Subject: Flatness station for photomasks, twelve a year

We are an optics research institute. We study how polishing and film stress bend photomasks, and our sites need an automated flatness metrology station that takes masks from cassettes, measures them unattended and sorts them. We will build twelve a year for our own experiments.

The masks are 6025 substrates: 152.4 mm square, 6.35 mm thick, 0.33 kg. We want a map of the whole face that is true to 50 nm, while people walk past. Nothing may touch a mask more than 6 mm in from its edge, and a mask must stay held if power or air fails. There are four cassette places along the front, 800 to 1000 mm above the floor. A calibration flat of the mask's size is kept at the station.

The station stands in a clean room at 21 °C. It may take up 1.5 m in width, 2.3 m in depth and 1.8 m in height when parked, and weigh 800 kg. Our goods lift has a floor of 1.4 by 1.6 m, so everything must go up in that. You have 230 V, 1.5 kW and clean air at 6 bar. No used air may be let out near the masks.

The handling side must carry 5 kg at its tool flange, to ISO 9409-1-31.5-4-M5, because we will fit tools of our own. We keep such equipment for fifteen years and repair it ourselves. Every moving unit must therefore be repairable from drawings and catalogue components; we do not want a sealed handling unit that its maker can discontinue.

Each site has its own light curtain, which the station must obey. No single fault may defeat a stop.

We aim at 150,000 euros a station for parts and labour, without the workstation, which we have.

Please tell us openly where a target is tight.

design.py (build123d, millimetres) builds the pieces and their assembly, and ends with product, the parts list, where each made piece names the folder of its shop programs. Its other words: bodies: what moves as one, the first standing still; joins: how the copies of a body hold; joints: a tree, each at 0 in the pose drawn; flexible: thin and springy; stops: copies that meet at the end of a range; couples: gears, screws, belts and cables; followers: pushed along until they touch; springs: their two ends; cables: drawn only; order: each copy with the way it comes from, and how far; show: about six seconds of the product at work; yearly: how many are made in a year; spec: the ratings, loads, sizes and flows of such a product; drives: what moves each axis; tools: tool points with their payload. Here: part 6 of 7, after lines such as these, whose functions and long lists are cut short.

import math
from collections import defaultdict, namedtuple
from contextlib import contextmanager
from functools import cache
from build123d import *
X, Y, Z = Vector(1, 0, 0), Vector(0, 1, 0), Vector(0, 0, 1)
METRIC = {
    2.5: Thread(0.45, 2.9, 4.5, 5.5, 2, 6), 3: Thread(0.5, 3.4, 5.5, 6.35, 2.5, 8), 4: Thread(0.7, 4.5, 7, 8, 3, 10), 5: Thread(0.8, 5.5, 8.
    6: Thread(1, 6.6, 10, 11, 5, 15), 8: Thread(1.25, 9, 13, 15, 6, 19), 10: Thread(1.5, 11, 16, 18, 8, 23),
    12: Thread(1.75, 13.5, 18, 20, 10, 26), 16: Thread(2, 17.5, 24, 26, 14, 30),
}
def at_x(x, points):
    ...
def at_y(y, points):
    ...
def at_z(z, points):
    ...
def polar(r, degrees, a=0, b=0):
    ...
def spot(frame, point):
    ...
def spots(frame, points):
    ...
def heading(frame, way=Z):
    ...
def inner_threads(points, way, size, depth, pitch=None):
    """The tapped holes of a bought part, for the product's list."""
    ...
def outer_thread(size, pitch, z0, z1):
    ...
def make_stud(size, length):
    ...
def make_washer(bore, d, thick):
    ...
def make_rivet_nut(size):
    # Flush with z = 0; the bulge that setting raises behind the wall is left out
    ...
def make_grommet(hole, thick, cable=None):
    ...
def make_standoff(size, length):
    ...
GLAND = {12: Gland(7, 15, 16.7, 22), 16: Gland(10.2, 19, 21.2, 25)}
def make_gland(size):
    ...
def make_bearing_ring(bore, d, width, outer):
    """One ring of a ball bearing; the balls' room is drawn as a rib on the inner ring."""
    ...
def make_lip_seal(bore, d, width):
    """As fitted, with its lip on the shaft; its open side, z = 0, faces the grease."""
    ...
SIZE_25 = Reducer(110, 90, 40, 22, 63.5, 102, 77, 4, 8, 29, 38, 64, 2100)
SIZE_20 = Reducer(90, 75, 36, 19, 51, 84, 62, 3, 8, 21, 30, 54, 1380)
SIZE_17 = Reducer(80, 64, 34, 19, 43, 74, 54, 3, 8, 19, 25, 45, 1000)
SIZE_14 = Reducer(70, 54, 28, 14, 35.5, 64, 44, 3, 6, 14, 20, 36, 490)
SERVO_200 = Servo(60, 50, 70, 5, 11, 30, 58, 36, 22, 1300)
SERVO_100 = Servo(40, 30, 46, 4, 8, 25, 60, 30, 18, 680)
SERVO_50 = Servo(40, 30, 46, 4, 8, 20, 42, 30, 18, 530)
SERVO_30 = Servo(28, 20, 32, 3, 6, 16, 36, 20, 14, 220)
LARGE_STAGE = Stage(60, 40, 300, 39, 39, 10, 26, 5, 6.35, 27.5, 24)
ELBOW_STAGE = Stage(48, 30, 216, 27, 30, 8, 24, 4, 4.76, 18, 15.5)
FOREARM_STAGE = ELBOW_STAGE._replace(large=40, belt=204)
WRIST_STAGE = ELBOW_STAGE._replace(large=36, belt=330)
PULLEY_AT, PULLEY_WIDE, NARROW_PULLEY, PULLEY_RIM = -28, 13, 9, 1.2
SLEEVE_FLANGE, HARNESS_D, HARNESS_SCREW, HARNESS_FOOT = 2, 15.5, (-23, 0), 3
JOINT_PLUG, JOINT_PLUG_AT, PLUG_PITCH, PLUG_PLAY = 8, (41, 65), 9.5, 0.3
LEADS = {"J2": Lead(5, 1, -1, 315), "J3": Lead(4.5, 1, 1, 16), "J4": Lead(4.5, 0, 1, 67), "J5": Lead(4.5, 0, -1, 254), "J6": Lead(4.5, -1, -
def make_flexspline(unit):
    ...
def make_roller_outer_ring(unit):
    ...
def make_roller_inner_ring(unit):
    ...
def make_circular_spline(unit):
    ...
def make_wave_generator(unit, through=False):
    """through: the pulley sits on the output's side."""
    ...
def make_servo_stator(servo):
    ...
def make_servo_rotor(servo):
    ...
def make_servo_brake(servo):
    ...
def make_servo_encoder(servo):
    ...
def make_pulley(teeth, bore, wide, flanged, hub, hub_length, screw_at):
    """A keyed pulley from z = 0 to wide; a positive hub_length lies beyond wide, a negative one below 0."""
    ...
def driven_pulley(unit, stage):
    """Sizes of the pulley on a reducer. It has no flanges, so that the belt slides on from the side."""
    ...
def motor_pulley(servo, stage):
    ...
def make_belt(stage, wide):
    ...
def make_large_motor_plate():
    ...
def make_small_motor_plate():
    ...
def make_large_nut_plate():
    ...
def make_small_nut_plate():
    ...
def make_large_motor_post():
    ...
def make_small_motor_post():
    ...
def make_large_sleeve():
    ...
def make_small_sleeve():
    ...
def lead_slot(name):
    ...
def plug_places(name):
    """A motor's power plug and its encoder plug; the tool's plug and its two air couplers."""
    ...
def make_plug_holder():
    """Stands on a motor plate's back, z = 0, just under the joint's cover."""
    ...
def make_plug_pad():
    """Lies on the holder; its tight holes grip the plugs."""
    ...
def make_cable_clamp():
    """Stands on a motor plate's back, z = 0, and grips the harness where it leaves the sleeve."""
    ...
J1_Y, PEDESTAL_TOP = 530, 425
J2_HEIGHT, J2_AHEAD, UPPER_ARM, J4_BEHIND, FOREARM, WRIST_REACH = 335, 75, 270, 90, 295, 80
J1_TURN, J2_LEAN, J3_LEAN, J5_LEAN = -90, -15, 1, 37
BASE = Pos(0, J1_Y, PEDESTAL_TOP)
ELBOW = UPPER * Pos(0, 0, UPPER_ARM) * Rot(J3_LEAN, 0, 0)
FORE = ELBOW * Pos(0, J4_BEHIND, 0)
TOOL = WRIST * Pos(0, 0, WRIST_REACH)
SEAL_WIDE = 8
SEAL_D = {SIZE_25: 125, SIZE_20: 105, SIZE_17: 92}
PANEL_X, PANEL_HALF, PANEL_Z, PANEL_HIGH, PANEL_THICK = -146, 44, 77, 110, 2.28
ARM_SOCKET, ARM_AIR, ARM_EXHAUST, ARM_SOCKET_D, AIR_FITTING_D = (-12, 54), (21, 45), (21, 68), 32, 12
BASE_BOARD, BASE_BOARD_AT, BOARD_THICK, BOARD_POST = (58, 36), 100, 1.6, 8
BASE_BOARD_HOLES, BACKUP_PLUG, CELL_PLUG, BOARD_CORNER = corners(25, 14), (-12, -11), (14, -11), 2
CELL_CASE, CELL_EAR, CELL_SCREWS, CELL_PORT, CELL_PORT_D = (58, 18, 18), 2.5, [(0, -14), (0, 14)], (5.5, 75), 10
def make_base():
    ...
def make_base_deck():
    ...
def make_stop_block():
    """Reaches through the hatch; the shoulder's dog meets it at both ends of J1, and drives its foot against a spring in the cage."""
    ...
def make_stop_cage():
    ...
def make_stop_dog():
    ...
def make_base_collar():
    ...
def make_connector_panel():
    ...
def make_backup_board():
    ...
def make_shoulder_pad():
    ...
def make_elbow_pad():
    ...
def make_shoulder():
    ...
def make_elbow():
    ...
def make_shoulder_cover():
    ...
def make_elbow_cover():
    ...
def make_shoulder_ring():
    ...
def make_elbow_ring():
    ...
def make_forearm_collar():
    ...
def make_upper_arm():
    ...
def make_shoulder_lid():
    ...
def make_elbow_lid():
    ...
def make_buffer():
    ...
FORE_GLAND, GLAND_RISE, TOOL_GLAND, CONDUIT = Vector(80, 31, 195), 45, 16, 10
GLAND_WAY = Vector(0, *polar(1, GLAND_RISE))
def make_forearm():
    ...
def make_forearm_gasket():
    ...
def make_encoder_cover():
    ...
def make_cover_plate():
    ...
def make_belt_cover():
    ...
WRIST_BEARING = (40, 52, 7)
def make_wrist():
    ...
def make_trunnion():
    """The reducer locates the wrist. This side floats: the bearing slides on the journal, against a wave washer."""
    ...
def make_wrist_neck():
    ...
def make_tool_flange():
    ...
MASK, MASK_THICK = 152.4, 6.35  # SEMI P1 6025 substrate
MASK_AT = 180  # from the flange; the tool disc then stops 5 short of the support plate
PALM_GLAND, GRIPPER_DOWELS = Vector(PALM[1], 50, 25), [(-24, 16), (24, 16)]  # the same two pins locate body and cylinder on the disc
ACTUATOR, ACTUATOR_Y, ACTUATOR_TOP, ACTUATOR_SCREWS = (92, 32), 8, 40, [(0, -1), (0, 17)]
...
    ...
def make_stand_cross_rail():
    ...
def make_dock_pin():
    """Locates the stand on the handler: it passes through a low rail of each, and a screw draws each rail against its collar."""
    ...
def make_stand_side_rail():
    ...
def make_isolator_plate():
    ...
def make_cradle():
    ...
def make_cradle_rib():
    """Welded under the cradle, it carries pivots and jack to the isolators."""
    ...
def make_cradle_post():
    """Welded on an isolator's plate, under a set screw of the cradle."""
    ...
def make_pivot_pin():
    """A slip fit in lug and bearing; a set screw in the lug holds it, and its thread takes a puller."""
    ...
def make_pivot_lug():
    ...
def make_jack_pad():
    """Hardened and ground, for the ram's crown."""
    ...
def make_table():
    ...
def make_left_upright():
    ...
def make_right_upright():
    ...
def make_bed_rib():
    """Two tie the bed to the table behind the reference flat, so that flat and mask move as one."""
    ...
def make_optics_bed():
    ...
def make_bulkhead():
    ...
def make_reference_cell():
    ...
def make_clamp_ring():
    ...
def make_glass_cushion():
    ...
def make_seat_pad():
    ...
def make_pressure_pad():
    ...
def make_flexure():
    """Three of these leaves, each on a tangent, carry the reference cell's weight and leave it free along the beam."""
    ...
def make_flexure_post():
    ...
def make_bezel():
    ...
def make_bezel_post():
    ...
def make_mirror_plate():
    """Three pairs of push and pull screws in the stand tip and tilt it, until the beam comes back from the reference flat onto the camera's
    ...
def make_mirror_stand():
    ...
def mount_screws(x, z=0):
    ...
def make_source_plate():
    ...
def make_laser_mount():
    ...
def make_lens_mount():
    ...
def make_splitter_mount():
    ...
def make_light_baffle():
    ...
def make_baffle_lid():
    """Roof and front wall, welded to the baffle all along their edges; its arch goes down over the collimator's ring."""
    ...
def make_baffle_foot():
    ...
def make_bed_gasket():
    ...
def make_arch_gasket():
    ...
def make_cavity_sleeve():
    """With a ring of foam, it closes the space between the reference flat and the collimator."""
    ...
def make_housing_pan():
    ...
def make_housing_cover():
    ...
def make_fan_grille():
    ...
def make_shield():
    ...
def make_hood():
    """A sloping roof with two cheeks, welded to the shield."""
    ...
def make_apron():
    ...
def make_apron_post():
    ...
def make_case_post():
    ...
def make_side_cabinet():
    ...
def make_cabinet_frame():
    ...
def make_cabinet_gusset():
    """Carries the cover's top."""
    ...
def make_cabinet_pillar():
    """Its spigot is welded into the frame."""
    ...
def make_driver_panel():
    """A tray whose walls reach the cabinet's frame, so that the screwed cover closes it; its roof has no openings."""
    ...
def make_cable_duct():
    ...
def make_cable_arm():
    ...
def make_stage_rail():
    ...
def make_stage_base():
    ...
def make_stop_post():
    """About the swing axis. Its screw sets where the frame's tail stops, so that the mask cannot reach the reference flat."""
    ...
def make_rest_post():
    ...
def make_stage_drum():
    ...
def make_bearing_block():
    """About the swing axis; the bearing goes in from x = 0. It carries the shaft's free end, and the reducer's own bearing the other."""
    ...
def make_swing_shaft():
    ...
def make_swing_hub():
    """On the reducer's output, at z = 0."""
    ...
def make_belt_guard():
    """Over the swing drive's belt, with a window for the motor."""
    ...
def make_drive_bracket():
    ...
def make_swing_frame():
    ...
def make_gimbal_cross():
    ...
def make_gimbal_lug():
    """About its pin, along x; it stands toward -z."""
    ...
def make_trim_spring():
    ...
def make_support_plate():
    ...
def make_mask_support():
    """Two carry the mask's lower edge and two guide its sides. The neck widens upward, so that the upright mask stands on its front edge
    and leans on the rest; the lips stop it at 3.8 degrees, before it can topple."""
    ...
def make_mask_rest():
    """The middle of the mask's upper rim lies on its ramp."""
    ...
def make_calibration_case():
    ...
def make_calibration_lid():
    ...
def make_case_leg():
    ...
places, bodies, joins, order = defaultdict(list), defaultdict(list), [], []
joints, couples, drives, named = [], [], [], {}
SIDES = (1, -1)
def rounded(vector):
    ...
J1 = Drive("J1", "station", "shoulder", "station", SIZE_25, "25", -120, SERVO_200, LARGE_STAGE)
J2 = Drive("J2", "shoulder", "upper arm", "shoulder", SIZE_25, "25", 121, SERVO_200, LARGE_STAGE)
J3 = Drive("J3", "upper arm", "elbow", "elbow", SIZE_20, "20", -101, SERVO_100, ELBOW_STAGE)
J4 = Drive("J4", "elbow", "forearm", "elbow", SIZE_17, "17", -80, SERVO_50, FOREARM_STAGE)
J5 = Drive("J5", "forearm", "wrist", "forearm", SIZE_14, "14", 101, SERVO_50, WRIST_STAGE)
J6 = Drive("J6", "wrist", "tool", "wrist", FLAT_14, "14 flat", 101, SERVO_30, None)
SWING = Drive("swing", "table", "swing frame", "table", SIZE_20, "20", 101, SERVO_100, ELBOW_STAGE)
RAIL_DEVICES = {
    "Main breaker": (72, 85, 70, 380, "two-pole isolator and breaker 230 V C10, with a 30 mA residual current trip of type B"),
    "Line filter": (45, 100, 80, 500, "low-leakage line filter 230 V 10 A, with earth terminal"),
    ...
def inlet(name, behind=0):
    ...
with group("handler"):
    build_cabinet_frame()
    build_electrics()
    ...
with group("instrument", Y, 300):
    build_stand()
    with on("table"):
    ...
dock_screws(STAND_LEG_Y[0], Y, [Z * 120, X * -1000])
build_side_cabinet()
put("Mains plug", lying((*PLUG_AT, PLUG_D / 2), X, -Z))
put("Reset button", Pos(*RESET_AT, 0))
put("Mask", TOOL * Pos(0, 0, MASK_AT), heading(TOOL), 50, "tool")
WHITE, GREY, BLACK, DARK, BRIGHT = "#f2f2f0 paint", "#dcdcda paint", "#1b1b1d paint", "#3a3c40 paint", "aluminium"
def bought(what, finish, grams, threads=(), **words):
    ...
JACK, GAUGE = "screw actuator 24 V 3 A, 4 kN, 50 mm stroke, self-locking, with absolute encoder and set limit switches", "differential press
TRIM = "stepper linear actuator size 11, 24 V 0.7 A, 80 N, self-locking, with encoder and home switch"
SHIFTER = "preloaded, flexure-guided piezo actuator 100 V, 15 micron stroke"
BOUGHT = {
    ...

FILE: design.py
    **{name: bought(f"grommet for a {d} mm hole in {thick} mm sheet", "black rubber", d / 5, material="rubber")
       for name, d, thick in (("Grommet", GROMMET, SHEET), ("Panel grommet", GROMMET, THICK_SHEET), ("Small grommet", OUTLET_D, SHEET), ("Lead grommet", CELL_PORT_D, PANEL_THICK))},
    "Cable clamp": bought("stand-off cable clamp 16 mm", "black plastic", 1.1, material="PA6"),
    "Guard socket": bought("panel socket M12, 5 contacts, 24 V", "chrome", 18, outer_thread(12, 1, 0, -16)),
    "Pendant socket": bought("panel socket M12 for the teach pendant, 17 contacts, 24 V, with bridging plug", "chrome", 20, outer_thread(12, 1, 0, -16)),
    "Network socket": bought("panel socket M12, X-coded, Ethernet", "chrome", 18, outer_thread(12, 1, 0, -16)),
    "Mains plug": bought("moulded mains plug CEE 7/7, 230 V 16 A, with earth", "black plastic", 60),
    "Anvil": bought("hardened dowel ISO 8734 6x10", "steel", 2.2, material="hardened steel"), "Key": bought(f"parallel key DIN 6885 A {KEY}x{KEY}x{KEY_LENGTH}", "steel", 8.6, material="steel C45"),

    "Arm controller": bought("six-axis servo controller 230 V 1.2 kVA, with separate inlets for control power, motor power and brake supply, safe torque off and a pendant port", GREY, 12000,
                             inner_threads([CONTROLLER_EARTH], Y, 5, CONTROLLER_THREAD)),
    "Mounting rail": bought("mounting rail EN 60715 35x7.5", "zinc steel", 105),
    "Air set": bought("air filter and regulator with gauge and 24 V pressure switch, 6 bar", "#8d9196 plastic", 350),
    "Isolator": bought("self-centring air isolator 150 kg, 6 bar, with a levelling valve that holds its height to 0.1 mm and has a piped exhaust", BLACK, 1800, inner_threads([(0, 0, ISOLATOR_HIGH)], Z, 12, 22)),
    "Pillow block": bought("pillow block bearing UCP204", DARK, 500), "Pillow insert": bought("pillow block bearing UCP204", "steel", 95),
    "Jack case": bought(JACK, DARK, 2600), "Jack ram": bought(JACK, "chrome", 235, inner_threads([(0, 0, -JACK_BUTTON[1])], Z, JACK_STUD[0], JACK_STUD[1] + 3)),
    "Jack button": bought(f"hardened rest button {JACK_BUTTON[0]} mm, 58 HRC, crown R{JACK_CROWN}, with M{JACK_STUD[0]} stud", "blackened steel", 42,
                          outer_thread(JACK_STUD[0], METRIC[JACK_STUD[0]].pitch, -JACK_BUTTON[1], -JACK_BUTTON[1] - JACK_STUD[1]), material="hardened steel"),
    "Trim motor": bought(TRIM, BLACK, 160, inner_threads(at_z(0, TRIM_SCREWS), Z, TRIM_THREAD, TRIM_THREAD_DEEP)), "Trim rod": bought(TRIM, "stainless steel", 10),
    "Reference flat": bought("fused silica reference flat 280 x 44, lambda/100", "#7a1f4a paint", 5950, material="glass"),
    "Calibration flat": bought("fused silica calibration flat of 6025 size", "clear", 325, material="glass"),
    "Collimator": bought(f"aspheric crown glass collimator {GLASS_D} mm, focal length {FOCAL_LENGTH:.0f} mm", "clear", 4900, material="glass"),
    "Fold mirror": bought("front surface mirror 230 x 170", "chrome", 1300, material="glass"),
    "Beam splitter": bought("beam splitter cube 40 mm", "clear", 160, material="glass"),
    "Focusing lens": bought("focusing objective 24 mm", BLACK, 35), "Fibre launch": bought("fibre collimator 20 mm", "brass", 60),
    "Laser": bought("short-coherence laser diode source 635 nm 5 mW with cooler and a delay line of 0 to 60 mm, fibre output", BLACK, 900), "Washer M5": {"bought": "ISO7089 M5"},
    "Camera": bought("camera 4 megapixel with imaging lens, 24 V 4 W", BLACK, 420, inner_threads(at_y(SOURCE_GAP, mount_screws(0)), Y, 4, 9)),
    "Shifter case": bought(SHIFTER, "stainless steel", 36, inner_threads([(0, 0, SHIFTER_LENGTH)], Z, 5, SHIFTER_THREAD)), "Shifter rod": bought(SHIFTER, "stainless steel", 9, outer_thread(5, 0.8, 0, -13)),
    "Purge filter": bought("purge filter with a face seal and an inlet for 4 mm tube, 0.3 mm orifice, 6 bar", "black plastic", 120, inner_threads(at_z(0, PURGE_SCREWS), -Z, 4, 10)),
    "Shield spacer": bought(f"spacer 4.5x8x{APRON_GAP}", BRIGHT, 2),
    "Gauge case": bought(GAUGE, BRIGHT, 430, outer_thread(GAUGE_BODY, 2, 0, -20)), "Gauge dial": bought(GAUGE, "white plastic", 30),
    "Handle": bought("bow handle, holes 116", "chrome", 70),
}


cables = []
NOSE = GLAND[TOOL_GLAND].high


def cable(d, finish, through):
    cables.append({"d": d, "finish": finish, "through": [[body, [round(v, 2) for v in at], rounded(way)] for body, at, way in through]})


def lead(d, *bends, finish="black rubber", bend=3.2):
    """Straight runs with round bends. A corner is a point on the station, or (body, point)."""
    path = [(c[0], Vector(c[1])) if isinstance(tuple(c)[0], str) else ("station", Vector(c)) for c in bends]
    ways = [(b[1] - a[1]).normalized() for a, b in zip(path, path[1:])]
    through = [(*path[0], ways[0])]
    for (body, at), before, after in zip(path[1:], ways, ways[1:]):
        cut = bend * d * math.tan(math.radians(before.get_angle(after)) / 2)
        through += [(body, at - before * cut, before), (body, at + after * cut, after)] if cut > 0.5 else [(body, at, before)]
    cable(d, finish, [*through, (*path[-1], ways[-1])])


def loop(d, leaves, arrives, *path):
    """A free loop through (body, point) pairs."""
    ways = [leaves, *(((b[1] - a[1]).normalized() + (c[1] - b[1]).normalized()).normalized() for a, b, c in zip(path, path[1:], path[2:])), arrives]
    cable(d, "black rubber", [(*corner, way) for corner, way in zip(path, ways)])


def along(body, frame, *points, shift=(0, 0, 0)):
    return [(body, spot(frame, Vector(p) + Vector(shift))) for p in points]


def into_plug(axis, straight):
    at, way = named[axis, "plug"]
    return [(axis.carrier, at + way * straight), (axis.carrier, at)]


def in_bundle(name):
    """A lead's place across a sleeve."""
    return polar((HARNESS_D - LEADS[name].d) / 2 - 0.1, LEADS[name].angle)


def from_socket(a, b):
    return along("station", BASE, (PANEL_X + 8, *ARM_SOCKET), (-121, -14, 52), (-112, -50, 52), (-40, -50, 52), shift=(0, b / 2, a))


def at_holder(axis, name, *depths):
    """On the line of a lead's plugs, so far behind the motor plate."""
    return along(axis.carrier, named[axis, "holder"], *((*lead_slot(name), -depth) for depth in depths))


def to_upper_arm(axis, name):
    """From the plugs through the clamp and the sleeve."""
    frame = named[axis, "holder"]
    return [*at_holder(axis, name, NEAR, NEAR - 7), *along(axis.carrier, frame, (*in_bundle(name), -15), (*in_bundle(name), 20)), *along("upper arm", frame, (*in_bundle(name), UPPER_RUN - frame.position.X))]


def through_j4(name, a, b):
    return [*out_of_elbow_plugs(name), *along("elbow", FORE, (a, b, -36), (a, b, 70)), *along("forearm", FORE, (a, b, 146 + 1.3 * LEADS[name].d))]


def out_of_elbow_plugs(name):
    y, turn = lead_slot(name)[0], FAR + 3.4 * LEADS[name].d
    return [*at_holder(J3, name, FAR, turn), *along("elbow", named[J3, "holder"], (y + 4, -38, -turn)), *along("elbow", ELBOW, (-6, 56, -38))]


# Each motor has a hybrid cable: U, V, W and earth (AWG 22 for J1 and J2, else AWG 24) and a brake pair; beside them, in a screen of their own,
# three twisted pairs for the encoder's supply, its data and its 3.6 V backup. The tool's cable has four wires and two air tubes, supply and exhaust.
# Of the socket's 55 contacts (size 22D, for AWG 22 to 28) the phases take 18, earth 3, brakes 7, data 12, encoder supply 2, screens 2, the cell's alarm 1 and the tool 4.
# The six backup pairs end on the Backup board's lead, behind the socket.
# The harness is made and tested in three lengths, which meet in the plug holders of shoulder and elbow. To change a belt, the leads are unplugged there and drawn back one at a time, the tool's first.
# A clamp holds the harness at the hollow shafts of J1 to J4; the ties that bind its leads together between the clamps are left out
NEAR, FAR, UPPER_RUN = JOINT_PLUG_AT[0] - 3, JOINT_PLUG_AT[1] + 3, 140
lead(5, *from_socket(-8, 0), *along("station", BASE, (5, -50, 20)), *into_plug(J1, 45))
for name, (d, *_) in LEADS.items():
    a, b = in_bundle(name)
    onward = ([*along("shoulder", BASE, (-4, -58, 254)), *along("shoulder", named[J2, "holder"], (22, -42, 17 - NEAR)), *at_holder(J2, name, NEAR - 17, NEAR)] if name == "J2" else
              [*along("shoulder", BASE, (-30, -56, 252), (-70, -78, 282), shift=(a / 2, b / 2, 0)), *at_holder(J2, name, FAR + 22, FAR)])
    lead(d, *from_socket(a, b), *along("station", BASE, (a, b, 58), (a, b, 150)), *along("shoulder", BASE, (a, b, 243)), *onward)
    if name != "J2":
        lead(d, *to_upper_arm(J2, name), *to_upper_arm(J3, name)[::-1])
    for axis in (J2, J3)[:1 + (name != "J2")]:  # at a holder it parts into one tail for each plug
        for end, depth in zip((NEAR, FAR), JOINT_PLUG_AT):
            for at in plug_places(name):
                lead(2.5, *at_holder(axis, name, end), *along(axis.carrier, named[axis, "holder"], (*at, -depth)))
for axis, straight in ((J2, 27), (J3, 18)):
    lead(LEADS[axis.name].d, *at_holder(axis, axis.name, FAR, FAR + 6), *into_plug(axis, straight))
lead(LEADS["J4"].d, *out_of_elbow_plugs("J4"), *into_plug(J4, 24))
lead(LEADS["J5"].d, *through_j4("J5", 4.9, -2), *along("forearm", FORE, (10, -33, 168)), *into_plug(J5, 20))
lead(LEADS["J6"].d, *through_j4("J6", -5.2, -1.2), *along("forearm", FORE, (-4, -26, 170), (10, -28, 205), (54, -20, 212), (54, 0, FOREARM - 2)), *into_plug(J6, 12))
lead(LEADS["tool"].d, *through_j4("tool", 0, -4.4), *along("forearm", FORE, (32, -12, 164), (53, -5, 165), FORE_GLAND - GLAND_WAY * 12, FORE_GLAND + GLAND_WAY * NOSE))
lead(3, *along("station", BASE, (PANEL_X + 8, -10, 62), (-116, -10, 62), *((x, BACKUP_PLUG[0], BASE_BOARD_AT + BACKUP_PLUG[1]) for x in (-116, -130))))
for side, colour in zip(SIDES, ("black", "red")):
    lead(1.4, *along("station", BASE, (PANEL_X - 14, CELL_PORT[0], BASE_BOARD_AT - CELL_CASE[1] / 2), (PANEL_X - 14, *CELL_PORT), (-120, *CELL_PORT),
                     *((x, CELL_PLUG[0], BASE_BOARD_AT + CELL_PLUG[1]) for x in (-120, -130)), shift=Y * side * 1.25), finish=f"{colour} plastic")
for at, colour in ((ARM_AIR, "blue"), (ARM_EXHAUST, "grey")):
    lead(4, *along("station", BASE, (PANEL_X + 14, *at), (-118, *at), (-116, -26, 54)), finish=f"{colour} plastic")  # joins the tool cable
# Between the two glands the tool cable runs in 590 mm of conduit, which winds round the wrist's neck for a whole turn of J6 each way. Its loop bows out to the right, clear of the shoulder
loop(CONDUIT, heading(FORE, GLAND_WAY), heading(TOOL, -X), *along("forearm", FORE, FORE_GLAND + GLAND_WAY * NOSE, (103, 67, 256), (172, 15, 282), (227, -34, 297), (288, -93, 328)),
     *along("tool", TOOL, (291, -20, 46), (224, 25, 50), PALM_GLAND + X * NOSE))
lead(2.5, *along("tool", TOOL, PALM_GLAND + X * NOSE, (40, PALM_GLAND.Y, PALM_GLAND.Z), (20, VALVE_AT[1] - 4, 26), (VALVE_AT[0] + 26, VALVE_AT[1] - 4, 26)), finish="grey plastic")  # the valve's exhaust
lead(3, *along("tool", TOOL, PALM_GLAND + X * NOSE, (VALVE_AT[0] + 26, PALM_GLAND.Y, PALM_GLAND.Z)))
lead(2, *along("tool", TOOL, PALM_GLAND + X * NOSE, (MASK_SENSOR[0], PALM_GLAND.Y, PALM_GLAND.Z), (MASK_SENSOR[0], 20, 23), (*MASK_SENSOR, 23), (*MASK_SENSOR, 29.5)))
lead(3, *along("tool", TOOL, (VALVE_AT[0], VALVE_AT[1] - 8, 26), (VALVE_AT[0], ACTUATOR_Y + ACTUATOR[1] / 2, 26)), finish="blue plastic")


WIRE_PLANE = 122  # where wires run, from the face of their panel
WIRE_X, DRIVER_WIRE_X = PANEL_FACE + WIRE_PLANE, STAND_HALF + THICK_SHEET + WIRE_PLANE


def terminal(copy, side, k=0):
    """A terminal in the top or the bottom row of a case, and the corner in front of it where its wire turns."""
    wide, high, deep = RAIL_DEVICES[copy.rpartition("-")[0]][:3]
    count = terminal_count(wide)
    at = ((k % count - (count - 1) / 2) * 8, side * (high / 2 - 7))
    return [spot(named[copy], (*at, 0.72 * deep)), spot(named[copy], (*at, WIRE_PLANE))]


def pair(start, end, colours):
    """Two cores, out and back."""
    for side, colour in zip(SIDES, colours):
        lead(2.2, *(at + Y * 1.2 * side for at in terminal(*start) + terminal(*end)[::-1]), finish=f"{colour} plastic")


def earth(start, end, *way):
    lead(3, *terminal(*start), *way, *terminal(*end)[::-1], finish="green plastic")


def board_plug(x, y):
    return [spot(named["Interface board"], (x, y, 60)), spot(named["Interface board"], (x, y, 9))]


def into_lug(name, body="station"):
    return along(body, named[name, "earth"], LUG_BARREL + Vector(0, 16, 25), LUG_BARREL + Y * 16, LUG_BARREL)


def to_controller(socket):
    x, y = CONTROLLER_SOCKETS[socket], J1_Y + CONTROLLER[1] / 2 + 22
    return [(CONTROLLER_X + x, y + 70, LOW_TOP + 150), (CONTROLLER_X + x, y, LOW_TOP + 150)]


def over_brace(y):
    return [(200, y, 290), (-120, y, 290)]


def through_panel(k, up=0):
    return [Vector(x, PANEL_PORT[0] + 8 * k, PANEL_PORT[1] + up) for x in (PANEL_FACE + 100, PANEL_FACE - 150)]


def through_rear(a, b):
    """From the electrical panel, round its edge and through the rear grommet, to under the table."""
    shift = Vector(a, 0, b)
    return [Vector(520, 960 + a, 190 + b), inlet("instrument", -95) + shift, inlet("instrument", 245) + shift]


def through_driver_panel(a, b):
    return [(x, DRIVER_PORT[0] + a, DRIVER_PORT[1] + b) for x in (480, DRIVER_WIRE_X)]


def through_outlet(k):
    """Out of the drivers' tray, side by side through its rear grommet."""
    return [(DRIVER_OUTLET[0] + 6.4 * (k % 4 - 1.5), DRIVER_BOX_Y[1] + y, DRIVER_OUTLET[1] + 6.4 * (k // 4 - 1)) for y in (-35, 35)]


CORD = 6.8
lead(CORD, (*PLUG_AT, PLUG_D / 2), (PLUG_AT[0], PLUG_AT[1] - 25, PLUG_D / 2), (PLUG_AT[0], PLUG_AT[1] - 80, CORD / 2), (PLUG_AT[0], 1450, CORD / 2), inlet("mains", 200), inlet("mains", -120),
     (550, 900, 130), (WIRE_X, 560, 130), *terminal("Terminal row-1", -1)[::-1])
for start, end in ((("Terminal row-1", 1), ("Main breaker-1", 1)), (("Main breaker-1", -1, 3), ("Line filter-1", -1)), (("Line filter-1", 1, 1), ("Contactor-2", 1, 1)),
                   (("Contactor-2", -1), ("Contactor-1", -1)), (("Line filter-1", 1, 3), ("Power supply-1", -1, 4)), (("Terminal row-2", 1), ("Power supply-2", 1))):
    pair(start, end, ("brown", "blue"))
for start, end in ((("Power supply-1", 1), ("Safety relay-1", 1, 9)), (("Power supply-1", 1, 3), ("Signal block-1", 1)), (("Safety relay-1", -1), ("Contactor-1", 1)),
                   (("Safety relay-1", -1, 1), ("Contactor-2", 1, 4)), (("Power supply-2", -1, 4), ("Stepper driver-1", -1)), (("Power supply-2", -1, 3), ("Servo driver-1", 1, 1)),
                   (("Power supply-2", 1, 2), ("Computer-1", -1)), (("Power supply-2", 1, 3), ("Laser driver-1", -1)), (("Power supply-2", 1, 4), ("Piezo driver-1", -1))):
    pair(start, end, ("red", "black"))
for start, end in ((("Safety relay-1", -1, 2), ("Contactor-1", -1, 3)), (("Contactor-1", -1, 4), ("Contactor-2", -1, 3))):
    pair(start, end, ("white", "grey"))  # the mirror contacts, in series
for start, end in ((("Computer-1", 1, 1), ("Laser driver-1", 1)), (("Computer-1", 1, 2), ("Piezo driver-1", 1)), (("Computer-1", -1, 3), ("Stepper driver-1", 1)), (("Computer-1", -1, 4), ("Servo driver-1", 1))):
    lead(4, *terminal(*start), *terminal(*end)[::-1], finish="grey plastic")

# Protective earth, 2.5 mm2: from the cord's earth on Terminal row-1 to Terminal row-2, to each mains device and to each lug
earth(("Terminal row-1", -1, 1), ("Terminal row-2", -1, 1), (WIRE_X, 660, 205), *through_rear(8, 8), *through_driver_panel(8, 8))
for start, end in ((("Terminal row-1", 1, 6), ("Line filter-1", -1, 4)), (("Terminal row-1", 1, 7), ("Power supply-1", -1, 5)),
                   (("Terminal row-2", 1, 7), ("Power supply-2", 1, 1)), (("Terminal row-2", -1, 7), ("Servo driver-1", -1, 1))):
    earth(start, end)
for k, (row, name, *way) in enumerate((
        (1, "electrical panel"), (1, "frame"), (1, "front panel 1", (WIRE_X, 165, 255), (540, 100, 520), (540, 100, 700), (-480, 100, 700)), (1, "rear panel 1", (WIRE_X, 1010, 255), (545, 1012, 700)),
        (1, "right door", (WIRE_X, 930, 200)), (1, "left door", (WIRE_X, 165, 200), (-520, 165, 200)),
        (1, "side band 1", (WIRE_X, 165, 255), (548, 180, 500)), (1, "Well half-1", (WIRE_X, 165, 255), (535, 174, 500)),
        (1, "side band 2", (WIRE_X, 965, 255), (540, 975, 500), (-545, 975, 500)), (1, "Well half-2", (WIRE_X, 960, 255), (540, 968, 495), (-530, 968, 495)),
        (1, "controller", (WIRE_X, 590, 178), *through_panel(1, 8), *over_brace(820)),
        (2, "driver panel"), (2, "stand", *through_driver_panel(-8, 8)[::-1], (480, 1230, 200)), (2, "side cabinet", *through_outlet(10)))):
    lead(3, *terminal(f"Terminal row-{row}", -1, 3 + k % 4), *way, *into_lug(name), finish="green plastic")
lead(3, *terminal("Terminal row-1", -1, 7), (WIRE_X, 590, 162), *through_panel(1, -8), (100, 710, 370), (-200, 710, 470), *along("station", named["arm", "earth"], *(LUG_BARREL + Vector(0, 50, z) for z in (-60, 0)), LUG_BARREL),
     finish="green plastic")
lead(8, *terminal("Contactor-1", 1, 3), (WIRE_X, 300, 170), *through_panel(-1), *over_brace(830), *to_controller("motor power"))
lead(6, *terminal("Line filter-1", 1, 2), (WIRE_X, 380, 179), *through_panel(0, 9), *over_brace(840), *to_controller("control power"))
lead(5, *terminal("Signal block-1", -1, 4), (WIRE_X, 570, 360), *through_panel(0), *over_brace(860), *to_controller("signals"))

# The Safety relay: each device has an input pair of its own in the top row, each drive an output pair in the bottom row
SWITCH_PLUG = MIDDLE_Y + sum(DOOR_SWITCH_Y) / 2 - 18
for k, (d, *way) in enumerate((
        (3, (LEG_X, SWITCH_PLUG, 553), (LEG_X, 165, 553), (WIRE_X, 165, 500)),
        (3, (-LEG_X, SWITCH_PLUG, 553), (-LEG_X, 165, 553), (-540, 165, 520), (WIRE_X, 165, 520)),
        (4, (HALF - 48, *STOP_BUTTON), (545, *STOP_BUTTON), (545, 150, 530)),
        (4, inlet("guard", -16), inlet("guard", -130), (WIRE_X, 950, 110), (WIRE_X, 900, 530), (WIRE_X, 330, 530)),
        (5, inlet("pendant", -16), inlet("pendant", -70), (-340, 1000, 330), (WIRE_X, 985, 330), (WIRE_X, 920, 538), (WIRE_X, 340, 538)),  # the pendant's stop button and enabling switch
        (5, (RESET_AT[0], RESET_AT[1] - RESET_BOX[1] / 2, 14), (RESET_AT[0], 1940, 14), (RESET_AT[0], 1900, 2.5), (RESET_AT[0], 1450, 2.5), inlet("reset", 200), inlet("reset", -140),
         (WIRE_X, 940, 160), (WIRE_X, 890, 522), (WIRE_X, 350, 522)))):
    lead(d, *way, *terminal("Safety relay-1", 1, k)[::-1])
lead(6, *terminal("Safety relay-1", -1, 4), (WIRE_X, 480, 161), *through_panel(0, -9), *over_brace(850), *to_controller("safety"), finish="yellow plastic")  # safe torque off, and the six brakes' supply
for k, d, (a, b), end in ((6, 5, (-8, -8), ("Servo driver-1", -1, 2)), (8, 4, (0, -8), ("Stepper driver-1", -1, 2))):  # safe torque off; for the swing, its brake's supply too
    lead(d, *terminal("Safety relay-1", -1, k), (WIRE_X, 640 + a, 185), *through_rear(a, b), *through_driver_panel(a, b), *terminal(*end)[::-1], finish="yellow plastic")

# The teach pendant plugs into the rear panel; the workstation, with screen and keyboard, and the site's host into the duct
lead(5, inlet("pendant", -16), inlet("pendant", -110), *to_controller("pendant"), finish="grey plastic")
for k, (x, z), way in zip((7, 8), DUCT_SOCKETS.values(), ([*through_outlet(11), (570, 1650, 123), (570, 1962, 123)], [*through_driver_panel(8, -8)[::-1], (470, 1968, 130), (DUCT_SOCKETS["host"][0], 1968, 130)])):
    lead(4, *terminal("Computer-1", -1, k), *way, (x, way[-1][1], z), (x, STAND_Y[1] + DUCT_DEEP - 16, z), finish="grey plastic")
lead(14, *to_controller("arm")[::-1], (-480, 810, 400), (-290, J1_Y + ARM_SOCKET[0], PEDESTAL_TOP + ARM_SOCKET[1]), spot(BASE, (PANEL_X - PANEL_THICK - 16, *ARM_SOCKET)))
lead(5, *terminal("Power supply-1", 1, 4), (WIRE_X, 560, 510), *board_plug(*SUPPLY_PLUG))
lead(5, *terminal("Signal block-1", 1, 4), (WIRE_X, 600, 490), *board_plug(*SIGNAL_PLUG))
lead(3, (PANEL_FACE + 46, AIR_SET_AT[0], AIR_SET_AT[1] + 19), (PANEL_FACE + 75, AIR_SET_AT[0], AIR_SET_AT[1] + 19), *board_plug(*SENSOR_PLUGS[4]))
for k, x in enumerate(LOAD_X):
    outlet = SHELF_OUTLET.X, SHELF_OUTLET.Y + 3 * k - 4.5
    lead(3, (x, LOAD_SENSOR_Y, SHELF_TOP - 35), (x, LOAD_SENSOR_Y, 818), (x + 10, 70 + 4 * k, 818), (*outlet, 818), (*outlet, 540), (550, 640, 540), *board_plug(*SENSOR_PLUGS[k]))
for k, start, end in ((-1, ("Line filter-1", 1, 4), ("Terminal row-2", -1)), (0, ("Contactor-1", 1, 4), ("Servo driver-1", -1)), (1, ("Signal block-1", -1), ("Computer-1", -1, 1))):
    lead(7, *terminal(*start), (WIRE_X, 640 + 10 * k, 195), *through_rear(8 * k, 0), *through_driver_panel(8 * k, 0), *terminal(*end)[::-1])

# Air, 6 bar: from the inlet through the Air set to the arm, the four isolators and the baffle's purge; push-in tees are left out
AIR_IN, AIR_OUT, AIR_TEE = *(Vector(PANEL_FACE + 25, AIR_SET_AT[0] + way * 34, AIR_SET_AT[1]) for way in SIDES), Vector(300, 1450, STAND_TOP + 25)
for way in ([inlet("air", -16), inlet("air", -185), AIR_IN + Y * 60, AIR_IN],
            [AIR_OUT, AIR_OUT - Y * 36, *through_panel(1), (100, 700, 380), (-260, 700, PEDESTAL_TOP + ARM_AIR[1]), spot(BASE, (-260, *ARM_AIR)), spot(BASE, (PANEL_X - PANEL_THICK - 10, *ARM_AIR))],
            [AIR_OUT, AIR_OUT - Y * 36, (530, 700, 200), *through_rear(0, 8), AIR_TEE],
            *([AIR_TEE, (x - math.copysign(110, x), y, AIR_TEE.Z), (x - math.copysign(ISOLATOR_R, x), y, AIR_TEE.Z)] for x, y in ISOLATORS),
            along("table", Pos(GAUGE_PORT[0], SHIELD_Y, GAUGE_PORT[1]), (0, 10, 0), (0, 75, 0), (0, 75, 60), (0, 44, 60)),
            along("table", OPTIC, *at_x(BAFFLE_X[1] + 6, [PURGE_TAP]), (280, *PURGE_TAP)) + along("table", Pos(GAUGE_AT[0], SHIELD_Y, GAUGE_AT[1]), (0, 110, 25), (0, 44, 25))):
    lead(4, *way, finish="blue plastic")
lead(4, *spots(BASE, at_x(PANEL_X - PANEL_THICK - 10, [ARM_EXHAUST]) + at_x(-240, [ARM_EXHAUST])), (-240, 780, 490), (INLETS["exhaust"][0], 940, 330), inlet("exhaust", -90), inlet("exhaust", -16), finish="grey plastic")
# The isolators' exhaust: a hose joins the two on each side, and one from both sides leaves by the rear of the duct
(left, front), (right, rear), exhaust_z = ISOLATORS[0], ISOLATORS[3], AIR_TEE.Z + 15
for x in (left, right):
    lead(4, (x, front + ISOLATOR_R, exhaust_z), (x, rear - ISOLATOR_R, exhaust_z), finish="grey plastic")
lead(4, (left, STAND_MIDDLE, exhaust_z), (right, STAND_MIDDLE, exhaust_z), (right, STAND_MIDDLE, DUCT_EXHAUST[1]), (470, 1968, DUCT_EXHAUST[1]), (DUCT_EXHAUST[0], 1968, DUCT_EXHAUST[1]),
     (DUCT_EXHAUST[0], STAND_Y[1] + DUCT_DEEP - 16, DUCT_EXHAUST[1]), finish="grey plastic")


def up_duct(k):
    """Along the stand, up the duct, and in a loop over the cable arm."""
    x, y, z = 574 + 8 * (k % 4), 1930 + 12 * (k // 4), 135 + 6 * k
    return [(570, 1650, z), (570, y, z), (x, y, 230), (x, y, 700), ("table", (x, y, 830)), ("table", (440, y, 800))]


def to_table(start, k, *rest, d=4, **words):
    lead(d, *terminal(*start), *through_outlet(k), *up_duct(k), *rest, **words)


def over_bed(x):
    """Up behind the bed and forward over it."""
    return along("table", OPTIC, (x, 345, BED_TOP + 18))


LASER_PORT, OVER_BAFFLE = BED_TOP + 30, BAFFLE_Z[1] + 6
to_table(("Laser driver-1", 1, 4), 0, *over_bed(470), *along("table", OPTIC, (470, LASER_AT[1], LASER_PORT), (LASER_AT[0] + LASER_CASE[0] / 2, LASER_AT[1], LASER_PORT)))
lead(FIBRE, *along("table", OPTIC, (LASER_AT[0] - LASER_CASE[0] / 2, LASER_AT[1], LASER_PORT), (250, LASER_AT[1], LASER_PORT), (250, LASER_AT[1], OVER_BAFFLE),
                   (-525, BEAM_Y, OVER_BAFFLE), (-525, BEAM_Y, 0), (LASER_X - 21, BEAM_Y, 0)), finish="yellow plastic", bend=7)
to_table(("Computer-1", 1, 4), 1, *along("table", OPTIC, (BED_HOLE[0], BED_HOLE[1] + 40, -300), (*BED_HOLE, -280), (*BED_HOLE, 176), (SPLITTER_X, BEAM_Y, 176), (SPLITTER_X, BEAM_Y, CAMERA_Z + 34)))
for k, (x, z) in enumerate(SHIFTERS):
    way, at, low = Vector(x, 0, z).normalized(), Vector(x, BULKHEAD_Y - SHIFTER_LENGTH / 2, z), BED_TOP + 18 - 4 * k
    around = [(210, at.Y, low), (210, at.Y, 195), (0, at.Y, 195)] if z > 0 else [(math.copysign(230, x), at.Y, low), at + way * 75]
    to_table(("Piezo driver-1", 1, 2 + k), 2 + k, *over_bed(455 - 7 * k), *along("table", OPTIC, (455 - 7 * k, at.Y, low), *around, at + way * 9), d=3)
lead(4, AIR_TEE, (300, 1600, 300), (520, 1620, 165), *up_duct(5), *over_bed(262), *along("table", OPTIC, (262, PURGE_AT[0], -140), (262, *PURGE_AT), (BAFFLE_X[1] + PURGE_CASE[2], *PURGE_AT)), finish="blue plastic")
to_table(("Servo driver-1", 1, 3), 6, ("table", (-262, 1897, 765)), ("table", (-262, 1545, 760)), ("table", (-358, 1525, 905)), *into_plug(SWING, 32), d=6)
for k, (x, y) in enumerate(TRIM_AT):
    to_table(("Stepper driver-1", 1, 2 + k), 7 + k, ("table", (40 + 20 * k, 1905, 800)), ("table", (40 + 20 * k, 1490, 800)), ("table", (40 + 20 * k, 1462, 868)), ("swing frame", (40 + 20 * k, 1425, 885)),
             ("swing frame", (x, y + 40, 872)), ("swing frame", (x, y + 14, 872)))
to_table(("Terminal row-2", -1, 2), 9, *into_lug("table", "table"), d=3, finish="green plastic")
lead(7, *terminal("Stepper driver-1", -1, 4), *through_driver_panel(0, 8)[::-1], (120, JACK_AT[1], 440), (28, JACK_AT[1], 440))


def pose(mask, way):
    """The arm's joints that hold the mask level, with its middle at mask and the gripper pointing along way."""
    wrist = Vector(mask) - way * (MASK_AT + WRIST_REACH) - BASE.position
    turn, out, up = math.degrees(math.atan2(wrist.X, -wrist.Y)), math.hypot(wrist.X, wrist.Y) - J2_AHEAD, wrist.Z - J2_HEIGHT
    span, fore = math.hypot(out, up), math.hypot(FOREARM, J4_BEHIND)
    corner = lambda a, b: math.degrees(math.acos((a * a + span * span - b * b) / (2 * a * span)))
    lean = math.degrees(math.atan2(out, up))
    upper, lower = lean - corner(UPPER_ARM, fore), lean + corner(fore, UPPER_ARM) + math.degrees(math.atan2(J4_BEHIND, FOREARM))
    back = (Rot(0, 0, turn) * Rot(lower, 0, 0)).inverse()
    ahead = heading(back, way)
    roll, bend = math.degrees(math.atan2(-ahead.X, ahead.Y)), -ahead.get_angle(Z)
    top = heading((Rot(0, 0, roll) * Rot(bend, 0, 0)).inverse() * back, Z)
    angles = (turn, upper - J2_LEAN, lower - upper - J3_LEAN, roll, bend - J5_LEAN, math.degrees(math.atan2(-top.X, top.Y)))
    return {f"J{k}": round(angle, 2) for k, angle in enumerate(angles, 1)}


def over_stage(short, lift):
    return pose((0, MASK_Y - short, PLATE_Z[1] + MASK_SEAT + MASK_THICK / 2 + lift), Y)


JAWS = [{"move": {"left jaw": stroke, "right jaw": stroke}, "seconds": 0.3} for stroke in (JAW_STROKE, 0)]
SLIDE_IN = [{"move": over_stage(*at), "seconds": 0.2} for at in ((MASK_SLIDE, 30), (MASK_SLIDE, 10), (MASK_SLIDE, MASK_CARRY), (MASK_SLIDE / 2, MASK_CARRY), (0, MASK_CARRY))]
SHOW = [
    {"move": pose((LOAD_X[2], 30, 990), -Y), "seconds": 1.6},
    *JAWS,
    {"move": pose((0, 1120, PLATE_Z[1] + 105), Y), "seconds": 1.6},
    {**SLIDE_IN[0], "seconds": 0.7},
    *SLIDE_IN[1:],
    {"move": over_stage(0, 0.2), "seconds": 0.2},
    *JAWS,
    *SLIDE_IN[::-1],
    {"move": pose((560, J1_Y + 60, PLATE_Z[1] + 125), X), "seconds": 1.2},
    {"move": {"swing": 85 - LEAN}, "seconds": 3},
    {"move": {"swing": 90 - LEAN}, "seconds": 1},
    {"move": {"tip rod": 0.5, "trim rod": -0.5, "jack ram": 3}, "seconds": 0.8},
    {"move": {"phase": 0.0003}, "seconds": 0.3},
]

if __name__ == "__main__":
    assembly = Compound(children=[
        *[at * make_cabinet_leg() for at in places["Cabinet leg"]],  # Cabinet leg
        *[at * make_low_cross_rail() for at in places["Low cross rail"]],  # Low cross rail
        *[at * make_low_side_rail() for at in places["Low side rail"]],  # Low side rail
        *[at * make_corner_plate() for at in places["Corner plate"]],  # Corner plate
        *[at * make_mid_side_rail() for at in places["Mid side rail"]],  # Mid side rail
        *[at * make_top_cross_rail() for at in places["Top cross rail"]],  # Top cross rail
        *[at * make_top_side_rail() for at in places["Top side rail"]],  # Top side rail
        *[at * make_bearer_rail() for at in places["Bearer rail"]],  # Bearer rail

        *[at * make_column_foot() for at in places["Column foot"]],  # Column foot
        *[at * make_column() for at in places["Column"]],  # Column
        *[at * make_front_brace() for at in places["Front brace"]],  # Front brace
        *[at * make_rear_brace() for at in places["Rear brace"]],  # Rear brace
        *[at * make_column_head() for at in places["Column head"]],  # Column head
        *[at * make_deck_rail() for at in places["Deck rail"]],  # Deck rail
        *[at * make_electrical_panel() for at in places["Electrical panel"]],  # Electrical panel
        *[at * make_interface_board() for at in places["Interface board"]],  # Interface board
        *[at * make_front_panel() for at in places["Front panel"]],  # Front panel
        *[at * make_rear_panel() for at in places["Rear panel"]],  # Rear panel
        *[at * make_side_band() for at in places["Side band"]],  # Side band
        *[at * make_shelf() for at in places["Shelf"]],  # Shelf
        *[at * make_shelf_cap() for at in places["Shelf cap"]],  # Shelf cap
        *[at * make_base() for at in places["Base"]],  # Base
        *[at * make_shoulder() for at in places["Shoulder"]],  # Shoulder
        *[at * make_base_deck() for at in places["Base deck"]],  # Base deck
        *[at * make_base_collar() for at in places["Base collar"]],  # Base collar
        *[at * make_large_motor_post() for at in places["Large motor post"]],  # Large motor post
        *[at * make_large_motor_plate() for at in places["Large motor plate"]],  # Large motor plate
        *[at * make_large_sleeve() for at in places["Large sleeve"]],  # Large sleeve
        *[at * make_large_nut_plate() for at in places["Large nut plate"]],  # Large nut plate
        *[at * make_connector_panel() for at in places["Connector panel"]],  # Connector panel
        *[at * make_backup_board() for at in places["Backup board"]],  # Backup board
        *[at * make_shoulder_ring() for at in places["Shoulder ring"]],  # Shoulder ring
        *[at * make_upper_arm() for at in places["Upper arm"]],  # Upper arm
        *[at * make_elbow() for at in places["Elbow"]],  # Elbow
        *[at * make_elbow_ring() for at in places["Elbow ring"]],  # Elbow ring
        *[at * make_small_motor_post() for at in places["Small motor post"]],  # Small motor post
        *[at * make_small_motor_plate() for at in places["Small motor plate"]],  # Small motor plate
        *[at * make_small_sleeve() for at in places["Small sleeve"]],  # Small sleeve
        *[at * make_small_nut_plate() for at in places["Small nut plate"]],  # Small nut plate
        *[at * make_forearm() for at in places["Forearm"]],  # Forearm
        *[at * make_forearm_collar() for at in places["Forearm collar"]],  # Forearm collar
        *[at * make_wrist() for at in places["Wrist"]],  # Wrist
        *[at * make_trunnion() for at in places["Trunnion"]],  # Trunnion
        *[at * make_wrist_neck() for at in places["Wrist neck"]],  # Wrist neck
        *[at * make_tool_flange() for at in places["Tool flange"]],  # Tool flange
        *[at * make_shoulder_lid() for at in places["Shoulder lid"]],  # Shoulder lid
        *[at * make_elbow_lid() for at in places["Elbow lid"]],  # Elbow lid
        *[at * make_shoulder_cover() for at in places["Shoulder cover"]],  # Shoulder cover
        *[at * make_elbow_cover() for at in places["Elbow cover"]],  # Elbow cover
        *[at * make_forearm_gasket() for at in places["Forearm gasket"]],  # Forearm gasket
        *[at * make_encoder_cover() for at in places["Encoder cover"]],  # Encoder cover
        *[at * make_belt_cover() for at in places["Belt cover"]],  # Belt cover
        *[at * make_tool_disc() for at in places["Tool disc"]],  # Tool disc
        *[at * make_gripper_body() for at in places["Gripper body"]],  # Gripper body
        *[at * make_gripper_lid() for at in places["Gripper lid"]],  # Gripper lid
        *[at * make_finger() for at in places["Finger"]],  # Finger
        *[at * make_finger_tip() for at in places["Finger tip"]],  # Finger tip
        *[at * make_door() for at in places["Door"]],  # Door
        *[at * make_door_ledge() for at in places["Door ledge"]],  # Door ledge
        *[at * make_well_half() for at in places["Well half"]],  # Well half
        *[at * make_hatch_plate() for at in places["Hatch plate"]],  # Hatch plate
        *[at * make_rack_floor() for at in places["Rack floor"]],  # Rack floor
        *[at * make_rack_comb() for at in places["Rack comb"]],  # Rack comb
        *[at * make_rack_side() for at in places["Rack side"]],  # Rack side
        *[at * make_nest_foot() for at in places["Nest foot"]],  # Nest foot
        *[at * make_nest_post() for at in places["Nest post"]],  # Nest post
        *[at * make_nest_plate() for at in places["Nest plate"]],  # Nest plate
        *[at * make_mask_support() for at in places["Mask support"]],  # Mask support
        *[at * make_nest_pad() for at in places["Nest pad"]],  # Nest pad
        *[at * make_plate_riser() for at in places["Plate riser"]],  # Plate riser
        *[at * make_load_plate() for at in places["Load plate"]],  # Load plate
        *[at * make_cassette_stop() for at in places["Cassette stop"]],  # Cassette stop
        *[at * make_stand_leg() for at in places["Stand leg"]],  # Stand leg
        *[at * make_stand_cross_rail() for at in places["Stand cross rail"]],  # Stand cross rail
        *[at * make_stand_side_rail() for at in places["Stand side rail"]],  # Stand side rail
        *[at * make_isolator_plate() for at in places["Isolator plate"]],  # Isolator plate
        *[at * make_cradle() for at in places["Cradle"]],  # Cradle
        *[at * make_cradle_rib() for at in places["Cradle rib"]],  # Cradle rib
        *[at * make_cradle_post() for at in places["Cradle post"]],  # Cradle post
        *[at * make_table() for at in places["Table"]],  # Table
        *[at * make_pivot_lug() for at in places["Pivot lug"]],  # Pivot lug
        *[at * make_jack_pad() for at in places["Jack pad"]],  # Jack pad
        *[at * make_left_upright() for at in places["Left upright"]],  # Left upright
        *[at * make_right_upright() for at in places["Right upright"]],  # Right upright
        *[at * make_cable_arm() for at in places["Cable arm"]],  # Cable arm
        *[at * make_apron_post() for at in places["Apron post"]],  # Apron post
        *[at * make_apron() for at in places["Apron"]],  # Apron
        *[at * make_optics_bed() for at in places["Optics bed"]],  # Optics bed
        *[at * make_light_baffle() for at in places["Light baffle"]],  # Light baffle
        *[at * make_bulkhead() for at in places["Bulkhead"]],  # Bulkhead
        *[at * make_glass_cushion() for at in places["Glass cushion"]],  # Glass cushion
        *[at * make_clamp_ring() for at in places["Clamp ring"]],  # Clamp ring
        *[at * make_reference_cell() for at in places["Reference cell"]],  # Reference cell
        *[at * make_bezel_post() for at in places["Bezel post"]],  # Bezel post
        *[at * make_bezel() for at in places["Bezel"]],  # Bezel
        *[at * make_mirror_stand() for at in places["Mirror stand"]],  # Mirror stand
        *[at * make_source_plate() for at in places["Source plate"]],  # Source plate
        *[at * make_splitter_mount() for at in places["Splitter mount"]],  # Splitter mount
        *[at * make_lens_mount() for at in places["Lens mount"]],  # Lens mount
        *[at * make_laser_mount() for at in places["Laser mount"]],  # Laser mount
        *[at * make_housing_pan() for at in places["Housing pan"]],  # Housing pan
        *[at * make_housing_cover() for at in places["Housing cover"]],  # Housing cover
        *[at * make_fan_grille() for at in places["Fan grille"]],  # Fan grille
        *[at * make_shield() for at in places["Shield"]],  # Shield
        *[at * make_hood() for at in places["Hood"]],  # Hood
        *[at * make_stage_rail() for at in places["Stage rail"]],  # Stage rail
        *[at * make_stage_base() for at in places["Stage base"]],  # Stage base
        *[at * make_rest_post() for at in places["Rest post"]],  # Rest post
        *[at * make_stage_drum() for at in places["Stage drum"]],  # Stage drum
        *[at * make_stop_post() for at in places["Stop post"]],  # Stop post
        *[at * make_swing_shaft() for at in places["Swing shaft"]],  # Swing shaft
        *[at * make_bearing_block() for at in places["Bearing block"]],  # Bearing block
        *[at * make_drive_bracket() for at in places["Drive bracket"]],  # Drive bracket
        *[at * make_swing_hub() for at in places["Swing hub"]],  # Swing hub
        *[at * make_belt_guard() for at in places["Belt guard"]],  # Belt guard
        *[at * make_swing_frame() for at in places["Swing frame"]],  # Swing frame
        *[at * make_gimbal_cross() for at in places["Gimbal cross"]],  # Gimbal cross
        *[at * make_gimbal_lug() for at in places["Gimbal lug"]],  # Gimbal lug
        *[at * make_trim_spring() for at in places["Trim spring"]],  # Trim spring
        *[at * make_support_plate() for at in places["Support plate"]],  # Support plate
        *[at * make_calibration_lid() for at in places["Calibration lid"]],  # Calibration lid
        *[at * make_case_post() for at in places["Case post"]],  # Case post
        *[at * make_calibration_case() for at in places["Calibration case"]],  # Calibration case
        *[at * make_case_leg() for at in places["Case leg"]],  # Case leg
        *[at * make_pivot_pin() for at in places["Pivot pin"]],  # Pivot pin
        *[at * make_driver_panel() for at in places["Driver panel"]],  # Driver panel
        *[at * make_cabinet_frame() for at in places["Cabinet frame"]],  # Cabinet frame
        *[at * make_cabinet_pillar() for at in places["Cabinet pillar"]],  # Cabinet pillar
        *[at * make_cabinet_gusset() for at in places["Cabinet gusset"]],  # Cabinet gusset
        *[at * make_side_cabinet() for at in places["Side cabinet"]],  # Side cabinet
        *[at * make_cable_duct() for at in places["Cable duct"]],  # Cable duct
        *[at * make_stop_block() for at in places["Stop block"]],  # Stop block
        *[at * make_stop_dog() for at in places["Stop dog"]],  # Stop dog
        *[at * make_cover_plate() for at in places["Cover plate"]],  # Cover plate
        *[at * make_dock_pin() for at in places["Dock pin"]],  # Dock pin
        *[at * make_nest_peg() for at in places["Nest peg"]],  # Nest peg
        *[at * make_mask_rest() for at in places["Mask rest"]],  # Mask rest
        *[at * make_bed_rib() for at in places["Bed rib"]],  # Bed rib
        *[at * make_seat_pad() for at in places["Seat pad"]],  # Seat pad
        *[at * make_pressure_pad() for at in places["Pressure pad"]],  # Pressure pad
        *[at * make_flexure() for at in places["Flexure"]],  # Flexure
        *[at * make_flexure_post() for at in places["Flexure post"]],  # Flexure post
        *[at * make_mirror_plate() for at in places["Mirror plate"]],  # Mirror plate
        *[at * make_stop_cage() for at in places["Stop cage"]],  # Stop cage
        *[at * make_shoulder_pad() for at in places["Shoulder pad"]],  # Shoulder pad
        *[at * make_elbow_pad() for at in places["Elbow pad"]],  # Elbow pad
        *[at * make_plug_holder() for at in places["Plug holder"]],  # Plug holder
        *[at * make_plug_pad() for at in places["Plug pad"]],  # Plug pad
        *[at * make_baffle_lid() for at in places["Baffle lid"]],  # Baffle lid
        *[at * make_baffle_foot() for at in places["Baffle foot"]],  # Baffle foot
        *[at * make_bed_gasket() for at in places["Bed gasket"]],  # Bed gasket
        *[at * make_arch_gasket() for at in places["Arch gasket"]],  # Arch gasket
        *[at * make_cavity_sleeve() for at in places["Cavity sleeve"]],  # Cavity sleeve
        *[at * make_rivet_nut(5) for at in places["Rivet nut M5"]],  # Rivet nut M5
        *[at * make_rivet_nut(4) for at in places["Rivet nut M4"]],  # Rivet nut M4
        *[at * make_levelling_foot() for at in places["Levelling foot"]],  # Levelling foot
        *[at * make_castor_fork() for at in places["Castor fork"]],  # Castor fork
        *[at * make_castor_wheel() for at in places["Castor wheel"]],  # Castor wheel
        *[at * make_controller() for at in places["Arm controller"]],  # Arm controller
        *[at * make_grommet(GROMMET, THICK_SHEET) for at in places["Panel grommet"]],  # Panel grommet
        *[at * make_standoff(3, BOARD_POST) for at in places["Standoff"]],  # Standoff
        *[at * make_din_rail() for at in places["Mounting rail"]],  # Mounting rail
        *[at * make_rail_device(*RAIL_DEVICES["Safety relay"][:3]) for at in places["Safety relay"]],  # Safety relay
        *[at * make_rail_device(*RAIL_DEVICES["Power supply"][:3]) for at in places["Power supply"]],  # Power supply
        *[at * make_rail_device(*RAIL_DEVICES["Signal block"][:3]) for at in places["Signal block"]],  # Signal block
        *[at * make_rail_device(*RAIL_DEVICES["Contactor"][:3]) for at in places["Contactor"]],  # Contactor
        *[at * make_rail_device(*RAIL_DEVICES["Line filter"][:3]) for at in places["Line filter"]],  # Line filter
        *[at * make_rail_device(*RAIL_DEVICES["Main breaker"][:3]) for at in places["Main breaker"]],  # Main breaker
        *[at * make_rail_device(*RAIL_DEVICES["Terminal row"][:3]) for at in places["Terminal row"]],  # Terminal row
        *[at * make_stud(5, 12) for at in places["Earth stud"]],  # Earth stud
        *[at * make_stud(5, 12) for at in places["Hard earth stud"]],  # Hard earth stud
        *[at * make_washer(5.3, 10, EARTH_THICK) for at in places["Lock washer"]],  # Lock washer
        *[at * make_earth_lug() for at in places["Earth lug"]],  # Earth lug
        *[at * make_air_set() for at in places["Air set"]],  # Air set
        *[at * make_door_switch() for at in places["Door switch"]],  # Door switch
        *[at * make_grommet(OUTLET_D, SHEET) for at in places["Small grommet"]],  # Small grommet
        *[at * make_stop_guard() for at in places["Stop guard"]],  # Stop guard
        *[at * make_stop_button() for at in places["Stop button"]],  # Stop button
        *[at * make_stud(5, 12) for at in places["Stud"]],  # Stud
        *[at * make_gland(12) for at in places["Cable gland"]],  # Cable gland
        *[at * make_threaded_barrel(AIR_FITTING_D, 16, 16, 10, 4.1) for at in places["Air fitting"]],  # Air fitting
        *[at * make_threaded_barrel(12, 16, 16, 12) for at in places["Guard socket"]],  # Guard socket
        *[at * make_grommet(GROMMET, SHEET) for at in places["Grommet"]],  # Grommet
        *[at * make_rivet_nut(6) for at in places["Rivet nut M6"]],  # Rivet nut M6
        *[at * make_flexspline(SIZE_25) for at in places["Flexspline 25"]],  # Flexspline 25
        *[at * make_roller_outer_ring(SIZE_25) for at in places["Roller outer ring 25"]],  # Roller outer ring 25
        *[at * make_roller_inner_ring(SIZE_25) for at in places["Roller inner ring 25"]],  # Roller inner ring 25
        *[at * make_circular_spline(SIZE_25) for at in places["Circular spline 25"]],  # Circular spline 25
        *[at * make_wave_generator(SIZE_25, True) for at in places["Base wave generator 25"]],  # Base wave generator 25
        *[at * make_wave_generator(SIZE_25) for at in places["Wave generator 25"]],  # Wave generator 25
        *[at * make_pulley(*driven_pulley(SIZE_25, LARGE_STAGE)) for at in places["Pulley 60T bore 38"]],  # Pulley 60T bore 38
        *[at * make_lip_seal(SIZE_25.d, SEAL_D[SIZE_25], SEAL_WIDE) for at in places["Lip seal 110"]],  # Lip seal 110
        *[at * make_cable_clamp() for at in places["Cable clamp"]],  # Cable clamp
        *[at * make_servo_stator(SERVO_200) for at in places["Servo 200 W stator"]],  # Servo 200 W stator
        *[at * make_servo_rotor(SERVO_200) for at in places["Servo 200 W rotor"]],  # Servo 200 W rotor
        *[at * make_servo_brake(SERVO_200) for at in places["Servo 200 W brake"]],  # Servo 200 W brake
        *[at * make_servo_encoder(SERVO_200) for at in places["Servo 200 W encoder"]],  # Servo 200 W encoder
        *[at * make_pulley(*motor_pulley(SERVO_200, LARGE_STAGE)) for at in places["Pulley 40T bore 11"]],  # Pulley 40T bore 11
        *[at * make_belt(LARGE_STAGE, PULLEY_WIDE) for at in places["Belt 300"]],  # Belt 300
        *[at * make_threaded_barrel(ARM_SOCKET_D, 10, 38, 16) for at in places["Arm socket"]],  # Arm socket
        *[at * make_lip_seal(SIZE_20.d, SEAL_D[SIZE_20], SEAL_WIDE) for at in places["Lip seal 90"]],  # Lip seal 90
        *[at * make_buffer() for at in places["Buffer"]],  # Buffer
        *[at * make_flexspline(SIZE_20) for at in places["Flexspline 20"]],  # Flexspline 20
        *[at * make_roller_outer_ring(SIZE_20) for at in places["Roller outer ring 20"]],  # Roller outer ring 20
        *[at * make_roller_inner_ring(SIZE_20) for at in places["Roller inner ring 20"]],  # Roller inner ring 20
        *[at * make_circular_spline(SIZE_20) for at in places["Circular spline 20"]],  # Circular spline 20
        *[at * make_wave_generator(SIZE_20) for at in places["Wave generator 20"]],  # Wave generator 20
        *[at * make_pulley(*driven_pulley(SIZE_20, ELBOW_STAGE)) for at in places["Pulley 48T bore 30"]],  # Pulley 48T bore 30
        *[at * make_servo_stator(SERVO_100) for at in places["Servo 100 W stator"]],  # Servo 100 W stator
        *[at * make_servo_rotor(SERVO_100) for at in places["Servo 100 W rotor"]],  # Servo 100 W rotor
        *[at * make_servo_brake(SERVO_100) for at in places["Servo 100 W brake"]],  # Servo 100 W brake
        *[at * make_servo_encoder(SERVO_100) for at in places["Servo 100 W encoder"]],  # Servo 100 W encoder
        *[at * make_pulley(*motor_pulley(SERVO_50, FOREARM_STAGE)) for at in places["Pulley 30T bore 8"]],  # Pulley 30T bore 8
        *[at * make_belt(ELBOW_STAGE, PULLEY_WIDE) for at in places["Belt 216"]],  # Belt 216
        *[at * make_flexspline(SIZE_17) for at in places["Flexspline 17"]],  # Flexspline 17
        *[at * make_roller_outer_ring(SIZE_17) for at in places["Roller outer ring 17"]],  # Roller outer ring 17
        *[at * make_roller_inner_ring(SIZE_17) for at in places["Roller inner ring 17"]],  # Roller inner ring 17
        *[at * make_circular_spline(SIZE_17) for at in places["Circular spline 17"]],  # Circular spline 17
        *[at * make_wave_generator(SIZE_17, True) for at in places["Wave generator 17"]],  # Wave generator 17
        *[at * make_pulley(*driven_pulley(SIZE_17, FOREARM_STAGE)) for at in places["Pulley 40T bore 25"]],  # Pulley 40T bore 25
        *[at * make_lip_seal(SIZE_17.d, SEAL_D[SIZE_17], SEAL_WIDE) for at in places["Lip seal 80"]],  # Lip seal 80
        *[at * make_servo_stator(SERVO_50) for at in places["Servo 50 W stator"]],  # Servo 50 W stator
        *[at * make_servo_rotor(SERVO_50) for at in places["Servo 50 W rotor"]],  # Servo 50 W rotor
        *[at * make_servo_brake(SERVO_50) for at in places["Servo 50 W brake"]],  # Servo 50 W brake
        *[at * make_servo_encoder(SERVO_50) for at in places["Servo 50 W encoder"]],  # Servo 50 W encoder
        *[at * make_belt(FOREARM_STAGE, PULLEY_WIDE) for at in places["Belt 204"]],  # Belt 204
        *[at * make_flexspline(SIZE_14) for at in places["Flexspline 14"]],  # Flexspline 14
        *[at * make_roller_outer_ring(SIZE_14) for at in places["Roller outer ring 14"]],  # Roller outer ring 14
        *[at * make_roller_inner_ring(SIZE_14) for at in places["Roller inner ring 14"]],  # Roller inner ring 14
        *[at * make_circular_spline(SIZE_14) for at in places["Circular spline 14"]],  # Circular spline 14
        *[at * make_wave_generator(SIZE_14) for at in places["Wave generator 14"]],  # Wave generator 14
        *[at * make_pulley(*driven_pulley(SIZE_14, WRIST_STAGE)) for at in places["Narrow pulley 36T bore 20"]],  # Narrow pulley 36T bore 20
        *[at * make_bearing_ring(*WRIST_BEARING, True) for at in places["Wrist bearing outer ring"]],  # Wrist bearing outer ring
        *[at * make_bearing_ring(*WRIST_BEARING, False) for at in places["Wrist bearing inner ring"]],  # Wrist bearing inner ring
        *[at * make_pulley(*motor_pulley(SERVO_50, WRIST_STAGE)) for at in places["Narrow pulley 30T bore 8"]],  # Narrow pulley 30T bore 8
        *[at * make_belt(WRIST_STAGE, NARROW_PULLEY) for at in places["Belt 330"]],  # Belt 330
        *[at * make_servo_stator(SERVO_30) for at in places["Servo 30 W stator"]],  # Servo 30 W stator
        *[at * make_servo_rotor(SERVO_30) for at in places["Servo 30 W rotor"]],  # Servo 30 W rotor
        *[at * make_servo_brake(SERVO_30) for at in places["Servo 30 W brake"]],  # Servo 30 W brake
